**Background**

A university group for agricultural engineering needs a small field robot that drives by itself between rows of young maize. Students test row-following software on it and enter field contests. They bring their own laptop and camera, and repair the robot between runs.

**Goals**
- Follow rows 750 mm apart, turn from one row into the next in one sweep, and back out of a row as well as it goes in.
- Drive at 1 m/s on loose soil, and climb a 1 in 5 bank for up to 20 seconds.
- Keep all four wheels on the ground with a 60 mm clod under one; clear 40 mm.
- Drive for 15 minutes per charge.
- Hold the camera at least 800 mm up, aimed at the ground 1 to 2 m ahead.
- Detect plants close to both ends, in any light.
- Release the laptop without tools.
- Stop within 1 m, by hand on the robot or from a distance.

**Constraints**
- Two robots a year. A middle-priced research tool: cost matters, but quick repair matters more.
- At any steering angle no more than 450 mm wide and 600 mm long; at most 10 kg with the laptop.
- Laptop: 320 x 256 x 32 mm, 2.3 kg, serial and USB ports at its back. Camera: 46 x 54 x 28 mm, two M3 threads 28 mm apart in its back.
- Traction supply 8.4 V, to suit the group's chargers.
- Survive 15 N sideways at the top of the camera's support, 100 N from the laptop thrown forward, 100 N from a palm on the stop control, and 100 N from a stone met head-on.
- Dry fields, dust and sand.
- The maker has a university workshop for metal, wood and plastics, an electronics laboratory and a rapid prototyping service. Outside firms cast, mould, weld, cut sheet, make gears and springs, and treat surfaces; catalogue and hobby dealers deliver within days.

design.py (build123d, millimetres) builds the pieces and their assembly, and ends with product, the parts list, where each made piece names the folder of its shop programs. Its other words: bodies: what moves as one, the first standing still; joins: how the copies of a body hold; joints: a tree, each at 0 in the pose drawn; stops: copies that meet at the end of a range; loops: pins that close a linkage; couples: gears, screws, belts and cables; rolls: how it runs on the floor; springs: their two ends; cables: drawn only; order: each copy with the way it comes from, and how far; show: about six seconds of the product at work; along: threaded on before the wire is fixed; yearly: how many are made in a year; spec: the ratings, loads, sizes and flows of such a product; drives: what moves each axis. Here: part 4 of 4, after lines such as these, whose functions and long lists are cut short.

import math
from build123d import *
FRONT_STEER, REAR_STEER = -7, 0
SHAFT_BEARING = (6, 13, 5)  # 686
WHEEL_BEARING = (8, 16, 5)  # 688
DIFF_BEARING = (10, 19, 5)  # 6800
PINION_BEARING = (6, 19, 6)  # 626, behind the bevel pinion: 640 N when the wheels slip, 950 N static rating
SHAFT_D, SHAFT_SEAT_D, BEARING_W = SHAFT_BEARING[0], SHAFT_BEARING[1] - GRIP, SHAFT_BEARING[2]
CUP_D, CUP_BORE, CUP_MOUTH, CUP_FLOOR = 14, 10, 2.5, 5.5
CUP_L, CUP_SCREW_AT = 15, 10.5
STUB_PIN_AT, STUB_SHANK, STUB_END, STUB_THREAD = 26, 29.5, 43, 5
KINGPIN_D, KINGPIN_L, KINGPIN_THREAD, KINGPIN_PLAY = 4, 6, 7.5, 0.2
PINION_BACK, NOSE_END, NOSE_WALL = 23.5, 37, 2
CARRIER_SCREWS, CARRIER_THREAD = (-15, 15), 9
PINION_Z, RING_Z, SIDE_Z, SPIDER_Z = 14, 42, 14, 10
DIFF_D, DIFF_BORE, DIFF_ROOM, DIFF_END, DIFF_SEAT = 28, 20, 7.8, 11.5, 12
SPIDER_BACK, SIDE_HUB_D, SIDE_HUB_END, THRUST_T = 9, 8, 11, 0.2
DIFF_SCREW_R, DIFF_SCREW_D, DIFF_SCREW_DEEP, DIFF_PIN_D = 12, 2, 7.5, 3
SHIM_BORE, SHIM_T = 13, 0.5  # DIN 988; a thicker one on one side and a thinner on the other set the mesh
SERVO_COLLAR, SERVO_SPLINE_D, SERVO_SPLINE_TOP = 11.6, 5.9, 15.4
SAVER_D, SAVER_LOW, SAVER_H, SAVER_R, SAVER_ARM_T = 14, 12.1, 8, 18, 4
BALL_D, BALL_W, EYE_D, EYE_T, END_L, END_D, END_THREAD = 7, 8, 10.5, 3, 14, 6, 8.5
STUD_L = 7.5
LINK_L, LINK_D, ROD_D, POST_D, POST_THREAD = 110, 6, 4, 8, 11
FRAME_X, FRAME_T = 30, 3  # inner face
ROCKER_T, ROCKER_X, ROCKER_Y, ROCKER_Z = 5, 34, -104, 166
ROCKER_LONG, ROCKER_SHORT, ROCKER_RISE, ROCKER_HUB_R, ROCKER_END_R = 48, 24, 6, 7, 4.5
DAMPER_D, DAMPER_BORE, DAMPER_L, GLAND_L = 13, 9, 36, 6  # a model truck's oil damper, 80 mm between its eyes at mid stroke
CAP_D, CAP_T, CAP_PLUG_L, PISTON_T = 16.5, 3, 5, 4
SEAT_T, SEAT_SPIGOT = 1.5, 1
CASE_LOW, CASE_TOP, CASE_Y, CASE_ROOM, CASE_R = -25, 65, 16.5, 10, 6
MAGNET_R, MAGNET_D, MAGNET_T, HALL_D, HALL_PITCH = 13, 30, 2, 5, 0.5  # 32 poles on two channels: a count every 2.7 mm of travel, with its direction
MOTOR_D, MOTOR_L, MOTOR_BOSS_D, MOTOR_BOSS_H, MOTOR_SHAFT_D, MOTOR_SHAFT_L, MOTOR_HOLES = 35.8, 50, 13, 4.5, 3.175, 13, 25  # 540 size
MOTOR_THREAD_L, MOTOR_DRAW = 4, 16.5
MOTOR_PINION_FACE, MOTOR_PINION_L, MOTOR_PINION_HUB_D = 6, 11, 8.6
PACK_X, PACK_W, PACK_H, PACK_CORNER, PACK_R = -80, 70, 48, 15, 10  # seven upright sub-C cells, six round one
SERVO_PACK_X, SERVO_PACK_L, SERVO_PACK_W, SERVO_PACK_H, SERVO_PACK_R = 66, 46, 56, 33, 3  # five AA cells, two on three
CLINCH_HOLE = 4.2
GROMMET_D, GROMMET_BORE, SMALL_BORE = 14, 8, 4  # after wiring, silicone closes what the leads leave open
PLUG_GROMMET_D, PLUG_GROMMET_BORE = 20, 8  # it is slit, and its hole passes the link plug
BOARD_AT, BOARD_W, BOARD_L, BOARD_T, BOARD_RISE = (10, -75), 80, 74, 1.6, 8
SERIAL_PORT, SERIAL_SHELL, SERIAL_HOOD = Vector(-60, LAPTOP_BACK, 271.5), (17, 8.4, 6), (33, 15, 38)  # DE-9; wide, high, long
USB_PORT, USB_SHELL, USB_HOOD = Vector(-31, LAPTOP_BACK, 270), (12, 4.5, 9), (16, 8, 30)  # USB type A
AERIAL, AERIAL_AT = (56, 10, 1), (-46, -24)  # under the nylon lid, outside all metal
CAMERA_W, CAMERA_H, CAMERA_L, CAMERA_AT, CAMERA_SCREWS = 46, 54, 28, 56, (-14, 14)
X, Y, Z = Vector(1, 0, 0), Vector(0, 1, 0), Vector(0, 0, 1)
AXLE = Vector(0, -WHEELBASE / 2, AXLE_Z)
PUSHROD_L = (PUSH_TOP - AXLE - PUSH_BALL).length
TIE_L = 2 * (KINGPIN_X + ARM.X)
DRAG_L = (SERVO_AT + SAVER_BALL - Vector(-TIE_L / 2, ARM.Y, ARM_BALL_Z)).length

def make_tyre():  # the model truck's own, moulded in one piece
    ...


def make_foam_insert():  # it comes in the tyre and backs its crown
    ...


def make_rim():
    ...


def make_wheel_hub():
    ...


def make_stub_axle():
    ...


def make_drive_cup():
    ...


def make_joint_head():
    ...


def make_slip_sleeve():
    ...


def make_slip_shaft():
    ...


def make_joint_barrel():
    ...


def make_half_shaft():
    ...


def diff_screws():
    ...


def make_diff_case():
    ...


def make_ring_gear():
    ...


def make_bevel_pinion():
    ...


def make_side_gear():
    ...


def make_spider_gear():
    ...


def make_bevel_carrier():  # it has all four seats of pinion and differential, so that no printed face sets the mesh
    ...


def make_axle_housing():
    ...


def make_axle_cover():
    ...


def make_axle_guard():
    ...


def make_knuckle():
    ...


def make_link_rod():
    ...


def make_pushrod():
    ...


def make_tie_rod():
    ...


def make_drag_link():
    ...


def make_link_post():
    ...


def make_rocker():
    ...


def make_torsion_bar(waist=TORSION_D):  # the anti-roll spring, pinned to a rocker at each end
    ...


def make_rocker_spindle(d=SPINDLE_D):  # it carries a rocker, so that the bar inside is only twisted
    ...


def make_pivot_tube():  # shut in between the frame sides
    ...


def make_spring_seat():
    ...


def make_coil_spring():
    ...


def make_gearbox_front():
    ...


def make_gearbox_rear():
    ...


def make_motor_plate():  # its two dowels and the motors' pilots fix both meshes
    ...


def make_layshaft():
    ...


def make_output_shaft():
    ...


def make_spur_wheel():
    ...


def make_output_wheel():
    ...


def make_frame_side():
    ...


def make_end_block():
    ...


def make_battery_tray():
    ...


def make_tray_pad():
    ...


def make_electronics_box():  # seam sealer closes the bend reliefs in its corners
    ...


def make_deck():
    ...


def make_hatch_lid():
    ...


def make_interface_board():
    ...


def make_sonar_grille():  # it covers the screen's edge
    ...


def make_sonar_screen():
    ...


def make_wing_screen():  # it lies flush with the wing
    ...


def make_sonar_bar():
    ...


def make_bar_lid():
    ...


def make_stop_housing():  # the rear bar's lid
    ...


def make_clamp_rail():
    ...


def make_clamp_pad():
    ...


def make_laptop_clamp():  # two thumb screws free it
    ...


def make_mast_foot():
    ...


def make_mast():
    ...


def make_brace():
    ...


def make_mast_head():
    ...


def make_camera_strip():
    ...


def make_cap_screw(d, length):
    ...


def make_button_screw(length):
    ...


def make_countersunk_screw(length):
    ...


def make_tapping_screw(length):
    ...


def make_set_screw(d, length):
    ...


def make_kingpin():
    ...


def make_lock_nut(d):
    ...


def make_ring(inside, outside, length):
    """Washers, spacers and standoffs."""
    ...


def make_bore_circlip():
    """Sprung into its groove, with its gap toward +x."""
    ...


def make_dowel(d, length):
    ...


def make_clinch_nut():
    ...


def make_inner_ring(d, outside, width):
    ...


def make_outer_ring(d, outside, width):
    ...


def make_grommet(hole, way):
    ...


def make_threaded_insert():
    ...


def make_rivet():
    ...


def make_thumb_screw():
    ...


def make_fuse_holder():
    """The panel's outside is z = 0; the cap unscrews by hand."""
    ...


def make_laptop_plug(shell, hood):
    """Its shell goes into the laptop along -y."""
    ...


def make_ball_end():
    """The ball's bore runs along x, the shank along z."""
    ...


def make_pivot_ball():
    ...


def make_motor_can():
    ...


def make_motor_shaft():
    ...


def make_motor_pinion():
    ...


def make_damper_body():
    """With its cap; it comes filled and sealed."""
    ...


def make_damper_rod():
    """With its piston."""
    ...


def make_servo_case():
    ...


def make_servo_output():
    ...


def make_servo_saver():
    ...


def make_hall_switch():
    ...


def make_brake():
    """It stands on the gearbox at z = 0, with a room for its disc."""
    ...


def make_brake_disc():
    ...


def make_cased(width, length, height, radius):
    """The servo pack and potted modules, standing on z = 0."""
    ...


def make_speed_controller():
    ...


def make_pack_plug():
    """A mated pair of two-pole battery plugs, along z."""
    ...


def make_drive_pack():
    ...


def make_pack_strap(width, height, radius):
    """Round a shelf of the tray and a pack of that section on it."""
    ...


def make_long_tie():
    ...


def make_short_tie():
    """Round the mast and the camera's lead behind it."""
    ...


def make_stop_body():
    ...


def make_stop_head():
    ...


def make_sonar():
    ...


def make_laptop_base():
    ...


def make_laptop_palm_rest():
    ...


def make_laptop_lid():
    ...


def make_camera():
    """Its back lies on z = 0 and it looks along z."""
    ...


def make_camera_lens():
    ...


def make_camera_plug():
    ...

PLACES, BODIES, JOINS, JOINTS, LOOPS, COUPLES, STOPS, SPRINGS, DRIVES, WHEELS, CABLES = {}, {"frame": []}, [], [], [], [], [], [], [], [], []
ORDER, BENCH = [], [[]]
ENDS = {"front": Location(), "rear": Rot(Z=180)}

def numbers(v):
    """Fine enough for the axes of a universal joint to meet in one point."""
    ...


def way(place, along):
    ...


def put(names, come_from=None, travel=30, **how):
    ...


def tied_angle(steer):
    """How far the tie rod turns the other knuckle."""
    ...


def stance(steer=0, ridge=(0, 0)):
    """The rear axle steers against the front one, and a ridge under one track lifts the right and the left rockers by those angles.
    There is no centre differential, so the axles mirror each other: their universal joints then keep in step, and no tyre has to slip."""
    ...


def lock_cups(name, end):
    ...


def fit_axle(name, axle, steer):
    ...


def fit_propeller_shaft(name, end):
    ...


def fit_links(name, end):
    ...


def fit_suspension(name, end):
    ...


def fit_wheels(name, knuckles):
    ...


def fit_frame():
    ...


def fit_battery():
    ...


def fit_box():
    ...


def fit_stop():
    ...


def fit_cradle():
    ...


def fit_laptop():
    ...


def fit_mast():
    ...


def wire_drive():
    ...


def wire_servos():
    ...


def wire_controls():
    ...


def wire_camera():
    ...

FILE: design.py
def fit_robot():
    fit_frame()
    knuckles = {}
    for (name, end), steer in zip(ENDS.items(), (FRONT_STEER, REAR_STEER)):
        fit_links(name, end)
        fit_propeller_shaft(name, end)
        axle, knuckles[name] = fit_axle(name, end * Pos(AXLE), steer)
        put(axle, way(end, -Y), 80)
        lock_cups(name, end)
        fit_suspension(name, end)
    fit_battery()
    fit_box()
    fit_cradle()
    fit_mast()
    fit_stop()
    fit_laptop()
    for name in ENDS:
        fit_wheels(name, knuckles[name])
    for wire in (wire_drive, wire_servos, wire_controls, wire_camera):
        wire()
    ORDER.extend(BENCH.pop())


fit_robot()


def copies(piece, shape):
    return [place * shape for place in PLACES[piece]]


def made(folder, material, finish, **more):
    return {"folder": folder, "material": material, "finish": finish, **more}


def kit(part, grams, **more):
    return {"bought": f"model truck differential kit, case-hardened steel: {part}", "material": "case-hardened steel, 58 HRC", "finish": "steel", "grams": grams, **more}


def shaft_spare(part, grams, material="case-hardened steel, 58 HRC", finish="blackened steel", **more):
    """The joints run open and dry, so hard anodised heads rock in steel cups."""
    return {"bought": f"model truck telescopic universal shaft kit, aluminium and steel: {part}", "material": material, "finish": finish, "grams": grams, **more}


def thread(male, d, pitch, start, end):
    return {"male": male, "d": d, "pitch": pitch, "from": numbers(start), "to": numbers(end)}


def studs(length, foot=STUD_L, top=STUD_L):
    return [thread(True, 3, 0.5, -Z * foot, -Z), thread(True, 3, 0.5, Z * (length + top), Z * (length + 1))]


def heading():
    front, rear = (Y.rotate(Axis.Z, steer) + Y.rotate(Axis.Z, tied_angle(steer)) for steer in (FRONT_STEER, REAR_STEER))
    return (front - rear).cross(Z).normalized()

def step(turns, seconds, **how):
    return {"move": {"drive": 360 * turns * RING_Z / PINION_Z, **stance(**how)}, "seconds": seconds}


if __name__ == "__main__":
    assembly = Compound(children=[
        *copies("Tyre", make_tyre()),  # Tyre
        *copies("Foam insert", make_foam_insert()),  # Foam insert
        *copies("Rim", make_rim()),  # Rim
        *copies("Wheel hub", make_wheel_hub()),  # Wheel hub
        *copies("Stub axle", make_stub_axle()),  # Stub axle
        *copies("Drive cup", make_drive_cup()),  # Drive cup
        *copies("Joint head", make_joint_head()),  # Joint head
        *copies("Slip sleeve", make_slip_sleeve()),  # Slip sleeve
        *copies("Slip shaft", make_slip_shaft()),  # Slip shaft
        *copies("Joint barrel", make_joint_barrel()),  # Joint barrel
        *copies("Half shaft", make_half_shaft()),  # Half shaft
        *copies("Differential case", make_diff_case()),  # Differential case
        *copies("Bevel carrier", make_bevel_carrier()),  # Bevel carrier
        *copies("Axle housing", make_axle_housing()),  # Axle housing
        *copies("Axle cover", make_axle_cover()),  # Axle cover
        *copies("Axle guard", make_axle_guard()),  # Axle guard
        *copies("Knuckle", make_knuckle()),  # Knuckle
        *copies("Link rod", make_link_rod()),  # Link rod
        *copies("Pushrod", make_pushrod()),  # Pushrod
        *copies("Tie rod", make_tie_rod()),  # Tie rod
        *copies("Drag link", make_drag_link()),  # Drag link
        *copies("Link post", make_link_post()),  # Link post
        *copies("Rocker", make_rocker()),  # Rocker
        *copies("Torsion bar", make_torsion_bar()),  # Torsion bar
        *copies("Rocker spindle", make_rocker_spindle()),  # Rocker spindle
        *copies("Pivot tube", make_pivot_tube()),  # Pivot tube
        *copies("Damper body", make_damper_body()),  # Damper body
        *copies("Damper rod", make_damper_rod()),  # Damper rod
        *copies("Spring seat", make_spring_seat()),  # Spring seat
        *copies("Coil spring", make_coil_spring()),  # Coil spring
        *copies("Gearbox front", make_gearbox_front()),  # Gearbox front
        *copies("Gearbox rear", make_gearbox_rear()),  # Gearbox rear
        *copies("Motor plate", make_motor_plate()),  # Motor plate
        *copies("Layshaft", make_layshaft()),  # Layshaft
        *copies("Output shaft", make_output_shaft()),  # Output shaft
        *copies("Spur wheel", make_spur_wheel()),  # Spur wheel
        *copies("Output wheel", make_output_wheel()),  # Output wheel
        *copies("Motor pinion", make_motor_pinion()),  # Motor pinion
        *copies("Frame side", make_frame_side()),  # Frame side
        *copies("End block", make_end_block()),  # End block
        *copies("Battery tray", make_battery_tray()),  # Battery tray
        *copies("Tray pad", make_tray_pad()),  # Tray pad
        *copies("Electronics box", make_electronics_box()),  # Electronics box
        *copies("Deck", make_deck()),  # Deck
        *copies("Hatch lid", make_hatch_lid()),  # Hatch lid
        *copies("Interface board", make_interface_board()),  # Interface board
        *copies("Sonar bar", make_sonar_bar()),  # Sonar bar
        *copies("Bar lid", make_bar_lid()),  # Bar lid
        *copies("Stop housing", make_stop_housing()),  # Stop housing
        *copies("Clamp rail", make_clamp_rail()),  # Clamp rail
        *copies("Laptop clamp", make_laptop_clamp()),  # Laptop clamp
        *copies("Clamp pad", make_clamp_pad()),  # Clamp pad
        *copies("Mast foot", make_mast_foot()),  # Mast foot
        *copies("Mast", make_mast()),  # Mast
        *copies("Brace", make_brace()),  # Brace
        *copies("Mast head", make_mast_head()),  # Mast head
        *copies("Camera strip", make_camera_strip()),  # Camera strip
        *copies("Sonar grille", make_sonar_grille()),  # Sonar grille
        *copies("Sonar screen", make_sonar_screen()),  # Sonar screen
        *copies("Wing screen", make_wing_screen()),  # Wing screen
        *copies("Ring gear", make_ring_gear()),  # Ring gear
        *copies("Bevel pinion", make_bevel_pinion()),  # Bevel pinion
        *copies("Side gear", make_side_gear()),  # Side gear
        *copies("Spider gear", make_spider_gear()),  # Spider gear
        *copies("Side gear washer", make_ring(SIDE_HUB_D + 0.1, 13, THRUST_T)),  # Side gear washer
        *copies("Spider washer", make_ring(DIFF_PIN_D + 0.1, 7.5, THRUST_T)),  # Spider washer
        *copies("Ball end", make_ball_end()),  # Ball end
        *copies("Pivot ball", make_pivot_ball()),  # Pivot ball
        *copies("Motor", make_motor_can()),  # Motor
        *copies("Motor shaft", make_motor_shaft()),  # Motor shaft
        *copies("Servo", make_servo_case()),  # Servo
        *copies("Servo output", make_servo_output()),  # Servo output
        *copies("Servo saver", make_servo_saver()),  # Servo saver
        *copies("Kingpin", make_kingpin()),  # Kingpin
        *copies("Thread-forming button screw M3x16", make_button_screw(16)),  # Thread-forming button screw M3x16
        *copies("Thread-forming countersunk screw M3x10", make_countersunk_screw(10)),  # Thread-forming countersunk screw M3x10
        *copies("Hall switch", make_hall_switch()),  # Hall switch
        *copies("Magnet", make_ring(4 * MAGNET_R - MAGNET_D, MAGNET_D, MAGNET_T)),  # Magnet
        *copies("Brake", make_brake()),  # Brake
        *copies("Brake disc", make_brake_disc()),  # Brake disc
        *copies("Spring pin", make_ring(1.2, 2, 14)),  # Spring pin
        *copies("Shim", make_ring(SHIM_BORE, DIFF_BEARING[1], SHIM_T)),  # Shim
        *copies("Bore circlip", make_bore_circlip()),  # Bore circlip
        *copies("Drive pack", make_drive_pack()),  # Drive pack
        *copies("Servo pack", make_cased(SERVO_PACK_L, SERVO_PACK_W, SERVO_PACK_H, SERVO_PACK_R)),  # Servo pack
        *copies("Speed controller", make_speed_controller()),  # Speed controller
        *copies("Main relay", make_cased(28, 28, 26, 1.5)),  # Main relay
        *copies("Fuse holder", make_fuse_holder()),  # Fuse holder
        *copies("Fuse holder nut", make_ring(16, 20, 4)),  # Fuse holder nut
        *copies("Aerial", make_cased(*AERIAL, 0.2)),  # Aerial
        *copies("Stop receiver", make_cased(26, 42, 15, 1.5)),  # Stop receiver
        *copies("Stop button", make_stop_body()),  # Stop button
        *copies("Stop button head", make_stop_head()),  # Stop button head
        *copies("Stop button nut", make_ring(16, 20, 4)),  # Stop button nut
        *copies("Sonar", make_sonar()),  # Sonar
        *copies("Laptop base", make_laptop_base()),  # Laptop base
        *copies("Laptop palm rest", make_laptop_palm_rest()),  # Laptop palm rest
        *copies("Laptop lid", make_laptop_lid()),  # Laptop lid
        *copies("Camera", make_camera()),  # Camera
        *copies("Camera lens", make_camera_lens()),  # Camera lens
        *copies("Camera plug", make_camera_plug()),  # Camera plug
        *copies("Serial plug", make_laptop_plug(SERIAL_SHELL, SERIAL_HOOD)),  # Serial plug
        *copies("USB plug", make_laptop_plug(USB_SHELL, USB_HOOD)),  # USB plug
        *copies("Pack plug", make_pack_plug()),  # Pack plug
        *copies("Pack strap", make_pack_strap(PACK_W, PACK_H, PACK_R)),  # Pack strap
        *copies("End tie", make_pack_strap(SERVO_PACK_W, SERVO_PACK_H, SERVO_PACK_R)),  # End tie
        *copies("Long cable tie", make_long_tie()),  # Long cable tie
        *copies("Short cable tie", make_short_tie()),  # Short cable tie
        *copies("Grommet", make_grommet(GROMMET_D, GROMMET_BORE)),  # Grommet
        *copies("Small grommet", make_grommet(GROMMET_D, SMALL_BORE)),  # Small grommet
        *copies("Plug grommet", make_grommet(PLUG_GROMMET_D, PLUG_GROMMET_BORE)),  # Plug grommet
        *copies("Rivet", make_rivet()),  # Rivet
        *copies("Thumb screw", make_thumb_screw()),  # Thumb screw
        *copies("Insert M4", make_threaded_insert()),  # Insert M4
        *copies("Countersunk screw M3x10", make_countersunk_screw(10)),  # Countersunk screw M3x10
        *copies("Spacer M3x6", make_ring(3.2, 6, 6)),  # Spacer M3x6
        *copies("Standoff M3x8", make_ring(3, CLINCH_HOLE, BOARD_RISE)),  # Standoff M3x8
        *copies("Clinch nut M3", make_clinch_nut()),  # Clinch nut M3
        *copies("Washer M5", make_ring(5.3, 10, 1)),  # Washer M5
        *copies("Bearing 626 inner", make_inner_ring(*PINION_BEARING)),  # Bearing 626 inner
        *copies("Bearing 626 outer", make_outer_ring(*PINION_BEARING)),  # Bearing 626 outer
        *copies("Bearing 686 inner", make_inner_ring(*SHAFT_BEARING)),  # Bearing 686 inner
        *copies("Bearing 686 outer", make_outer_ring(*SHAFT_BEARING)),  # Bearing 686 outer
        *copies("Bearing 688 inner", make_inner_ring(*WHEEL_BEARING)),  # Bearing 688 inner
        *copies("Bearing 688 outer", make_outer_ring(*WHEEL_BEARING)),  # Bearing 688 outer
        *copies("Bearing 6800 inner", make_inner_ring(*DIFF_BEARING)),  # Bearing 6800 inner
        *copies("Bearing 6800 outer", make_outer_ring(*DIFF_BEARING)),  # Bearing 6800 outer
        *copies("Bright screw 2.9x9.5", make_tapping_screw(9.5)),  # Bright screw 2.9x9.5
        *copies("Button screw M3x6", make_button_screw(6)),  # Button screw M3x6
        *copies("Button screw M3x10", make_button_screw(10)),  # Button screw M3x10
        *copies("Button screw M3x12", make_button_screw(12)),  # Button screw M3x12
        *copies("Button screw M3x20", make_button_screw(20)),  # Button screw M3x20
        *copies("Button screw M3x22", make_button_screw(22)),  # Button screw M3x22
        *copies("Button screw M3x30", make_button_screw(30)),  # Button screw M3x30
        *copies("Cap screw M2x8", make_cap_screw(2, 8)),  # Cap screw M2x8
        *copies("Cap screw M4x40", make_cap_screw(4, 40)),  # Cap screw M4x40
        *copies("Lock nut M3", make_lock_nut(3)),  # Lock nut M3
        *copies("Lock nut M4", make_lock_nut(4)),  # Lock nut M4
        *copies("Lock nut M5", make_lock_nut(5)),  # Lock nut M5
        *copies("Pin 2x10", make_dowel(2, 10)),  # Pin 2x10
        *copies("Pin 2x14", make_dowel(2, 14)),  # Pin 2x14
        *copies("Pin 3x26", make_dowel(3, 26)),  # Pin 3x26
        *copies("Set screw M3x3", make_set_screw(3, 3)),  # Set screw M3x3
        *copies("Set screw M4x5", make_set_screw(4, 5)),  # Set screw M4x5
        *copies("Tapping screw 2.9x9.5", make_tapping_screw(9.5)),  # Tapping screw 2.9x9.5
        *copies("Tapping screw 2.9x16", make_tapping_screw(16)),  # Tapping screw 2.9x16
        *copies("Tapping screw 2.9x25", make_tapping_screw(25)),  # Tapping screw 2.9x25
        *copies("Tapping screw 2.9x32", make_tapping_screw(32)),  # Tapping screw 2.9x32
    ])

product = {
    "name": "Field robot for maize rows",
    "yearly": 2,
    "pieces": {
        "Tyre": {"bought": "model monster truck tyre 164 x 106, chevron tread, with foam insert", "material": "rubber NR", "finish": "black rubber", "grams": 280},
        "Foam insert": {"bought": "model monster truck tyre 164 x 106, chevron tread, with foam insert", "material": "foam", "finish": "dark grey plastic", "grams": 40},
        "Rim": made("rim", "PA12", "silver paint"),
        "Wheel hub": made("wheel_hub", "aluminium 6061-T6", "aluminium"),
        "Stub axle": made("stub_axle", "stainless steel 303", "stainless steel", threads=[thread(True, STUB_THREAD, 0.8, Z * STUB_END, Z * (STUB_SHANK + 1.5))]),
        "Half shaft": made("half_shaft", "alloy steel 42CrMo4", "steel"),
        "Bevel carrier": made("bevel_carrier", "aluminium 6061-T6", "aluminium", threads=[thread(False, 3, 0.5, (x, NOSE_END, 0), (x, NOSE_END - CARRIER_THREAD, 0)) for x in CARRIER_SCREWS]),
        "Axle housing": made("axle_housing", "PA12", "black plastic"),
        "Axle cover": made("axle_cover", "PA12", "black plastic"),
        "Axle guard": made("axle_guard", "PA12", "black plastic"),
        "Knuckle": made("knuckle", "PA12", "black plastic"),
        "Link rod": made("link_rod", "aluminium 7075-T6", "aluminium", threads=studs(LINK_L - 2 * END_L)),
        "Pushrod": made("pushrod", "stainless steel 303", "stainless steel", threads=studs(PUSHROD_L - 2 * END_L)),
        "Tie rod": made("tie_rod", "stainless steel 303", "stainless steel", threads=studs(TIE_L - 2 * END_L)),
        "Drag link": made("drag_link", "stainless steel 303", "stainless steel", threads=studs(DRAG_L - 2 * END_L)),
        "Link post": made("link_post", "aluminium 6061-T6", "aluminium", threads=[thread(False, 3, 0.5, Z * at, Z * (at + inward * POST_THREAD)) for at, inward in ((0, 1), (2 * (FRAME_X - BALL_W), -1))]),
        "Rocker": made("rocker", "aluminium 6061-T6", "black anodised aluminium", threads=[thread(False, 3, 0.5, (x, y, 0), (x, y, ROCKER_T)) for x, y in ((-ROCKER_LONG, 0), (ROCKER_SHORT, ROCKER_RISE))]),
        "Torsion bar": made("torsion_bar", "spring steel", "blackened steel"),
        "Rocker spindle": made("rocker_spindle", "stainless steel 303", "stainless steel"),
        "Pivot tube": made("pivot_tube", "acetal (POM)", "black plastic"),
        "Spring seat": made("spring_seat", "aluminium 6061-T6", "aluminium"),
        "Coil spring": made("coil_spring", "spring steel", "black paint"),
        "Gearbox front": made("gearbox_front", "acetal (POM)", "black plastic", threads=[thread(False, HALL_D, HALL_PITCH, (MAGNET_R, -CASE_Y, 0), (MAGNET_R, -CASE_ROOM, 0))]),
        "Gearbox rear": made("gearbox_rear", "acetal (POM)", "black plastic"),
        "Motor plate": made("motor_plate", "aluminium 6061-T6", "aluminium"),
        "Layshaft": made("layshaft", "steel C45", "steel"),
        "Output shaft": made("output_shaft", "stainless steel 303", "stainless steel"),
        "Spur wheel": made("spur_wheel", "acetal (POM)", "white plastic"),
        "Output wheel": made("output_wheel", "brass C360", "brass"),
        "Frame side": made("frame_side", "aluminium 6061-T6", "aluminium"),
        "End block": made("end_block", "PA12", "black plastic"),
        "Battery tray": made("battery_tray", "aluminium 5052-H32", "aluminium"),
        "Tray pad": made("tray_pad", "rubber EPDM", "black rubber"),
        "Electronics box": made("electronics_box", "aluminium 5052-H32", "black paint"),
        "Deck": made("deck", "aluminium 5052-H32", "black paint"),
        "Hatch lid": made("hatch_lid", "aluminium 5052-H32", "black paint"),
        "Interface board": made("interface_board", "FR4", "green plastic"),
        "Sonar bar": made("sonar_bar", "PA12", "black plastic"),
        "Bar lid": made("bar_lid", "aluminium 5052-H32", "black paint"),
        "Stop housing": made("stop_housing", "PA12", "black plastic"),
        "Clamp rail": made("clamp_rail", "PA12", "black plastic"),
        "Laptop clamp": made("laptop_clamp", "aluminium 5052-H32", "aluminium"),
        "Clamp pad": made("clamp_pad", "foam", "black rubber"),
        "Mast foot": made("mast_foot", "PA12", "grey plastic"),
        "Mast": made("mast", "aluminium 6063-T6", "aluminium"),
        "Brace": made("brace", "aluminium 6063-T6", "polished aluminium"),
        "Mast head": made("mast_head", "PA12", "grey plastic"),
        "Camera strip": made("camera_strip", "aluminium 5052-H32", "aluminium"),
        "Sonar grille": made("sonar_grille", "PA12", "black plastic"),
        "Sonar screen": made("sonar_screen", "fabric", "black fabric"),
        "Wing screen": made("wing_screen", "fabric", "black fabric"),
        "Differential case": kit("case", 55, threads=[thread(False, DIFF_SCREW_D, 0.4, at - Z * DIFF_ROOM, at + Z * (DIFF_SCREW_DEEP - DIFF_ROOM)) for at in diff_screws()]),
        "Ring gear": kit("bevel ring gear 42 teeth, module 1", 45),
        "Bevel pinion": kit("bevel gear pinion shaft 14 teeth, module 1", 14),
        "Side gear": kit("side gear 14 teeth, module 1, 6 mm D bore", 3),
        "Spider gear": kit("spider gear 10 teeth, module 1", 2),
        "Side gear washer": kit("thrust washer 8 x 13 x 0.2", 0.13),
        "Spider washer": kit("thrust washer 3 x 7.5 x 0.2", 0.06),
        "Drive cup": shaft_spare("cup with 6 mm bore, for an M4 set screw", 13, threads=[thread(False, 4, 0.7, (0, CUP_D / 2, -CUP_SCREW_AT), (0, SHAFT_D / 2, -CUP_SCREW_AT))]),
        "Joint head": shaft_spare("slotted head with 6 mm bore, for 39 degrees", 2.7, "aluminium 7075-T6", "black hard anodised aluminium"),
        "Slip sleeve": shaft_spare("outer half of the slider", 6.3, "aluminium 7075-T6", "black hard anodised aluminium"),
        "Slip shaft": shaft_spare("inner half of the slider", 9.7),
        "Joint barrel": shaft_spare("barrel 5 x 8", 1.1),
        "Ball end": {"bought": "ball end M3, nylon, with 7 mm hollow ball", "material": "PA6", "finish": "black plastic", "grams": 0.5, "threads": [thread(False, 3, 0.5, Z * (END_L - 1), Z * (END_L - END_THREAD + 0.5))]},
        "Pivot ball": {"bought": "ball end M3, nylon, with 7 mm hollow ball", "material": "stainless steel", "finish": "chrome", "grams": 1},
        "Motor": {"bought": "small brushed DC motor 540, 12 V, 15000 rpm", "material": "steel", "finish": "zinc steel", "grams": 158.4, "threads": [thread(False, 3, 0.5, X * x, X * x - Z * MOTOR_THREAD_L) for x in (-MOTOR_HOLES / 2, MOTOR_HOLES / 2)]},
        "Motor shaft": {"bought": "small brushed DC motor 540, 12 V, 15000 rpm", "material": "steel", "finish": "steel", "grams": 1},
        "Motor pinion": {"bought": "model car pinion, 17 teeth, module 0.6, 3.175 mm bore, for an M3 set screw", "material": "brass", "finish": "brass", "grams": 5.5, "threads": [thread(False, 3, 0.5, *[(r, 0, (MOTOR_PINION_FACE + MOTOR_PINION_L) / 2) for r in (MOTOR_PINION_HUB_D / 2, MOTOR_SHAFT_D / 2)])]},
        "Damper body": {"bought": "model truck oil damper, 13 mm body, 21 mm stroke, M3 ends", "material": "aluminium", "finish": "black anodised aluminium", "grams": 11.5, "threads": [thread(True, 3, 0.5, Z * (DAMPER_L + CAP_T + STUD_L), Z * (DAMPER_L + CAP_T + 1))]},
        "Damper rod": {"bought": "model truck oil damper, 13 mm body, 21 mm stroke, M3 ends", "material": "stainless steel", "finish": "stainless steel", "grams": 5, "threads": [thread(True, 3, 0.5, -Z * (STUD_L + SEAT_T + SEAT_SPIGOT), -Z)]},
        "Servo": {"bought": "hobby servo standard 60 g, digital, 180 deg, 2 N m", "material": "PA6-GF30", "finish": "black plastic", "grams": 58.8},
        "Servo output": {"bought": "hobby servo standard 60 g, digital, 180 deg, 2 N m", "material": "brass", "finish": "brass", "grams": 1.2, "threads": [thread(False, 3, 0.5, Z * SERVO_SPLINE_TOP, Z * (SERVO_SPLINE_TOP - 4.8))]},
        "Servo saver": {"bought": "sprung servo saver, 25-tooth spline, 18 mm aluminium arm", "material": "aluminium", "finish": "black anodised aluminium", "grams": 7, "threads": [thread(False, 3, 0.5, (0, SAVER_R, SAVER_LOW + SAVER_ARM_T), (0, SAVER_R, SAVER_LOW))]},
        "Kingpin": {"bought": "thread-forming step screw for plastics, shoulder 4 x 6, M3, hardened", "material": "alloy steel 12.9", "finish": "blackened steel", "grams": 1.7, "threads": [thread(True, 3, -0.5, -Z * 1.5, -Z * KINGPIN_THREAD)]},
        "Thread-forming button screw M3x16": {"bought": "thread-forming screw DIN 7500 M3 x 16, button head, hardened", "material": "steel", "finish": "blackened steel", "grams": 1.1, "threads": [thread(True, 3, -0.5, -Z, -Z * 16)]},
        "Thread-forming countersunk screw M3x10": {"bought": "thread-forming screw DIN 7500 M3 x 10, countersunk head, hardened", "material": "steel", "finish": "blackened steel", "grams": 0.7, "threads": [thread(True, 3, -0.5, -Z * 2, -Z * 10)]},
        "Hall switch": {"bought": "two-channel Hall switch in an M5 x 0.5 barrel, quadrature outputs, 5 V, open collector", "material": "PA6", "finish": "black plastic", "grams": 2, "threads": [thread(True, HALL_D, HALL_PITCH, Z * (CASE_ROOM - CASE_Y), (0, 0, 0))]},
        "Magnet": {"bought": "encoder ring magnet 30 x 22 x 2, 32 poles on one face", "material": "ferrite", "finish": "dark grey plastic", "grams": 3},
        "Brake": {"bought": "spring-applied brake 0.4 N m, opened by 24 V 6 W, 37 x 26, floating disc with 6 mm D bore", "material": "steel", "finish": "zinc steel", "grams": 170},
        "Brake disc": {"bought": "spring-applied brake 0.4 N m, opened by 24 V 6 W, 37 x 26, floating disc with 6 mm D bore", "material": "steel", "finish": "steel", "grams": 11},
        "Spring pin": {"bought": "slotted spring pin ISO 8752 2 x 14, heavy duty, 2.82 kN", "material": "spring steel", "finish": "blackened steel", "grams": 0.2},
        "Shim": {"bought": "shim ring 13 x 19 x 0.5, steel, DIN 988", "material": "steel strip, cold rolled", "finish": "steel", "grams": 0.6},
        "Bore circlip": {"bought": "bore circlip DIN 472 19 x 1, groove 20 x 1.1", "material": "spring steel", "finish": "blackened spring steel", "grams": 0.8},
        "Drive pack": {"bought": "NiMH battery pack, cluster of 7 sub-C cells in shrink sleeve, 8.4 V 3.3 Ah", "material": "steel", "finish": "#66786a plastic", "grams": 440},
        "Servo pack": {"bought": "NiMH battery pack, 5 AA cells in a case, 6 V 2 Ah, with 7 A resettable fuse", "material": "steel", "finish": "white plastic", "grams": 140},
        "Speed controller": {"bought": "speed controller for brushed motors, servo pulse input, 6 to 16 V, 40 A, with brake, adjustable current limit, overload timer and 6 V 3 A receiver supply", "material": "aluminium", "finish": "blue anodised aluminium", "grams": 60},
        "Main relay": {"bought": "changeover relay 70 A, break contact 60 A, 6 V coil with diode", "material": "PA6", "finish": "black plastic", "grams": 38},
        "Fuse holder": {"bought": "panel fuse holder, M16 barrel, with 25 A fuse 6.3 x 32", "material": "PA6", "finish": "black plastic", "grams": 15, "threads": [thread(True, 16, 1, -Z * 9.5, -Z * 0.5)]},
        "Fuse holder nut": {"bought": "fixing ring M16 x 1", "material": "PA6", "finish": "grey plastic", "grams": 1.5, "threads": [thread(False, 16, 1, (0, 0, 0), Z * 4)]},
        "Aerial": {"bought": "self-adhesive strip aerial 868 MHz, with coaxial lead", "material": "FR4", "finish": "black plastic", "grams": 1},
        "Stop receiver": {"bought": "radio stop switch 868 MHz with aerial socket, 5 V, 2 A contact, opens on loss of signal", "material": "ABS", "finish": "black plastic", "grams": 22},
        "Stop button": {"bought": "emergency stop switch with solder tabs, M16 barrel, 30 mm mushroom head, latching, 1 NC 3 A", "material": "PA6", "finish": "black plastic", "grams": 10, "threads": [thread(True, 16, 1, -Z * 9.5, -Z * 0.5)]},
        "Stop button head": {"bought": "emergency stop switch with solder tabs, M16 barrel, 30 mm mushroom head, latching, 1 NC 3 A", "material": "PA6", "finish": "red plastic", "grams": 6},
        "Stop button nut": {"bought": "fixing ring M16 x 1", "material": "PA6", "finish": "grey plastic", "grams": 1.5, "threads": [thread(False, 16, 1, (0, 0, 0), Z * 4)]},
        "Sonar": {"bought": "ultrasonic ranger 43 x 20, I2C, 5 V 15 mA", "material": "FR4", "finish": "black plastic", "grams": 11},
        "Laptop base": {"bought": "laptop computer 14 inch, with its own battery", "material": "ABS", "finish": "black plastic", "grams": 1200},
        "Laptop palm rest": {"bought": "laptop computer 14 inch, with its own battery", "material": "ABS", "finish": "silver paint", "grams": 450},
        "Laptop lid": {"bought": "laptop computer 14 inch, with its own battery", "material": "ABS", "finish": "silver paint", "grams": 650},
        "Camera": {"bought": "web camera 640 x 480, 5 V 1 W", "material": "ABS", "finish": "#6f7d7c plastic", "grams": 58, "threads": [thread(False, 3, 0.5, Y * y, Y * y + Z * 6) for y in CAMERA_SCREWS]},
        "Camera lens": {"bought": "web camera 640 x 480, 5 V 1 W", "material": "glass", "finish": "black plastic", "grams": 0.16},
        "Camera plug": {"bought": "moulded camera lead plug, keyed", "material": "PVC", "finish": "light grey plastic", "grams": 8},
        "Serial plug": {"bought": "D-sub DE-9 plug in a hood with side entry", "material": "ABS", "finish": "black plastic", "grams": 18},
        "USB plug": {"bought": "moulded USB type A plug of the camera lead", "material": "PVC", "finish": "light grey plastic", "grams": 6},
        "Pack plug": {"bought": "two-pole battery plug and socket, keyed and latched, 40 A", "material": "PA6", "finish": "white plastic", "grams": 7},
        "Pack strap": {"bought": "releasable cable tie 4.8 x 300, nylon, 220 N, trimmed", "material": "PA6", "finish": "black plastic", "grams": 1.7},
        "End tie": {"bought": "releasable cable tie 4.8 x 300, nylon, 220 N, trimmed", "material": "PA6", "finish": "black plastic", "grams": 1.5},
        "Long cable tie": {"bought": "nylon cable tie, 2.5 wide, 200 long, drawn tight", "material": "PA6", "finish": "white plastic", "grams": 0.6},
        "Short cable tie": {"bought": "nylon cable tie, 2.5 wide, 140 long, drawn tight and trimmed", "material": "PA6", "finish": "white plastic", "grams": 0.3},
        "Grommet": {"bought": "slit wiring grommet, rubber, 8 mm bore, for a 14 mm hole in 1.5 mm sheet", "material": "rubber", "finish": "black rubber", "grams": 0.6},
        "Small grommet": {"bought": "slit wiring grommet, rubber, 4 mm bore, for a 14 mm hole in 1.5 mm sheet", "material": "rubber", "finish": "black rubber", "grams": 0.8},
        "Plug grommet": {"bought": "slit wiring grommet, rubber, 8 mm bore, for a 20 mm hole in 1.5 mm sheet", "material": "rubber", "finish": "black rubber", "grams": 1.5},
        "Rivet": {"bought": "RIVET 3x3", "material": "aluminium", "finish": "aluminium"},
        "Thumb screw": {"bought": "knurled thumb screw M4 x 10, with collar, head 16 x 9.5", "material": "stainless steel 303", "finish": "stainless steel", "grams": 8.5, "threads": [thread(True, 4, 0.7, (0, 0, 0), -Z * 10)]},
        "Insert M4": {"bought": "INSERT M4x8"},
        "Countersunk screw M3x10": {"bought": "ISO10642 M3x10"},
        "Spacer M3x6": {"bought": "aluminium round spacer M3 x 6, plain, outside 6", "material": "aluminium", "finish": "aluminium", "grams": 0.33},
        "Standoff M3x8": {"bought": "STANDOFF M3x8"},
        "Clinch nut M3": {"bought": "CLINCH M3"},
        "Washer M5": {"bought": "ISO7089 M5"},
        "Bearing 626 inner": {"bought": "BEARING 626"},
        "Bearing 626 outer": {"bought": "BEARING 626"},
        "Bearing 686 inner": {"bought": "BEARING 686"},
        "Bearing 686 outer": {"bought": "BEARING 686"},
        "Bearing 688 inner": {"bought": "BEARING 688"},
        "Bearing 688 outer": {"bought": "BEARING 688"},
        "Bearing 6800 inner": {"bought": "BEARING 6800"},
        "Bearing 6800 outer": {"bought": "BEARING 6800"},
        "Bright screw 2.9x9.5": {"bought": "TAPPING 2.9x9.5", "finish": "zinc steel"},
        "Button screw M3x6": {"bought": "ISO7380 M3x6"},
        "Button screw M3x10": {"bought": "ISO7380 M3x10"},
        "Button screw M3x12": {"bought": "ISO7380 M3x12"},
        "Button screw M3x20": {"bought": "ISO7380 M3x20"},
        "Button screw M3x22": {"bought": "ISO7380 M3x22"},
        "Button screw M3x30": {"bought": "ISO7380 M3x30"},
        "Cap screw M2x8": {"bought": "ISO4762 M2x8"},
        "Cap screw M4x40": {"bought": "ISO4762 M4x40"},
        "Lock nut M3": {"bought": "ISO10511 M3"},
        "Lock nut M4": {"bought": "ISO10511 M4"},
        "Lock nut M5": {"bought": "ISO7040 M5"},
        "Pin 2x10": {"bought": "hardened dowel pin 2 m6 x 10, steel, ISO 8734", "material": "hardened steel, 60 HRC", "finish": "ground steel", "grams": 0.25},
        "Pin 2x14": {"bought": "hardened dowel pin 2 m6 x 14, steel, ISO 8734", "material": "hardened steel, 60 HRC", "finish": "ground steel", "grams": 0.35},
        "Pin 3x26": {"bought": "hardened dowel pin 3 m6 x 26, steel, ISO 8734", "material": "hardened steel, 60 HRC", "finish": "ground steel", "grams": 1.44},
        "Set screw M3x3": {"bought": "ISO4026 M3x3"},
        "Set screw M4x5": {"bought": "ISO4026 M4x5"},
        "Tapping screw 2.9x9.5": {"bought": "TAPPING 2.9x9.5", "finish": "blackened steel"},
        "Tapping screw 2.9x16": {"bought": "TAPPING 2.9x16", "finish": "blackened steel"},
        "Tapping screw 2.9x25": {"bought": "TAPPING 2.9x25", "finish": "blackened steel"},
        "Tapping screw 2.9x32": {"bought": "TAPPING 2.9x32", "finish": "blackened steel"},
    },
    "bodies": BODIES,
    "joins": JOINS,
    "joints": JOINTS,
    "loops": LOOPS,
    "couples": COUPLES,
    "stops": STOPS,
    "springs": SPRINGS,
    "drives": DRIVES,
    # Drive rail, 8.4 V, 10 A rated: drive pack, white 40 A plug on the left, 25 A fuse in the box's wall, speed controller, main relay, both motors in parallel, each with 100 nF across it; 2.5 mm2 silicone wire.
    # The controller limits the current to 20 A, and to 10 A after 30 s of overload, which guards gears and windings; without it the stalled motors would take 38 A.
    # Servo rail, 6 V, 5 A: servo pack with its own resettable fuse, white link plug at the front (the on switch), board socket "supply", 5 A fuse, the board's servo relay, a three-core lead to each steering servo.
    # Logic rail, 5 V, 0.2 A, from the board's regulator: ATmega8, eight sonars on two I2C leads, two-channel Hall switch in the gearbox, radio stop switch.
    # Two diodes feed the regulator and its 470 uF, from the controller's 6 V output and from the servo pack, so that the steering cannot pull it down.
    # Signals: servo pulses to both servos and the speed controller, which also brakes; RS-232 to the laptop, which has its own battery and feeds the camera.
    # Stop: the coils of both relays lie in series with the stop button, the radio stop switch and the board's transistor; any of them cuts off the motors and both servos.
    # The main relay's break contact then shorts the motors, and the brake on the layshaft shuts. A converter behind the board's servo relay gives it 24 V to open and 12 V to stay open. The radio stop's aerial lies under the rear bar's lid, on a coaxial lead.
    "cables": CABLES,
    "rolls": {"along": numbers(heading()), "wheels": WHEELS, "driven_by": "rear wheel 1"},
    "order": ORDER,
    "show": [step(0, 0.7, steer=24), step(0, 1, steer=-24), step(0, 0.6), step(0.4, 1.7, ridge=(9, 15)), step(0.8, 1.7)],
    "spec": {
        "grams": 8700,
        "volts": 8.4,
        "loads": [{"on": "Mast head-1", "newtons": 15, "way": [1, 0, 0]},  # the push that tips the robot over
                  {"on": "Clamp rail-1", "newtons": 100, "way": [0, -1, 0]},  # the laptop is thrown forward
                  {"on": "Stop housing-1", "newtons": 100, "way": [0, 0, -1]},  # a palm strikes the button
                  {"on": "Axle guard-1", "newtons": 100, "way": [0, 1, 0]}],  # it drives against a stone
    },
}
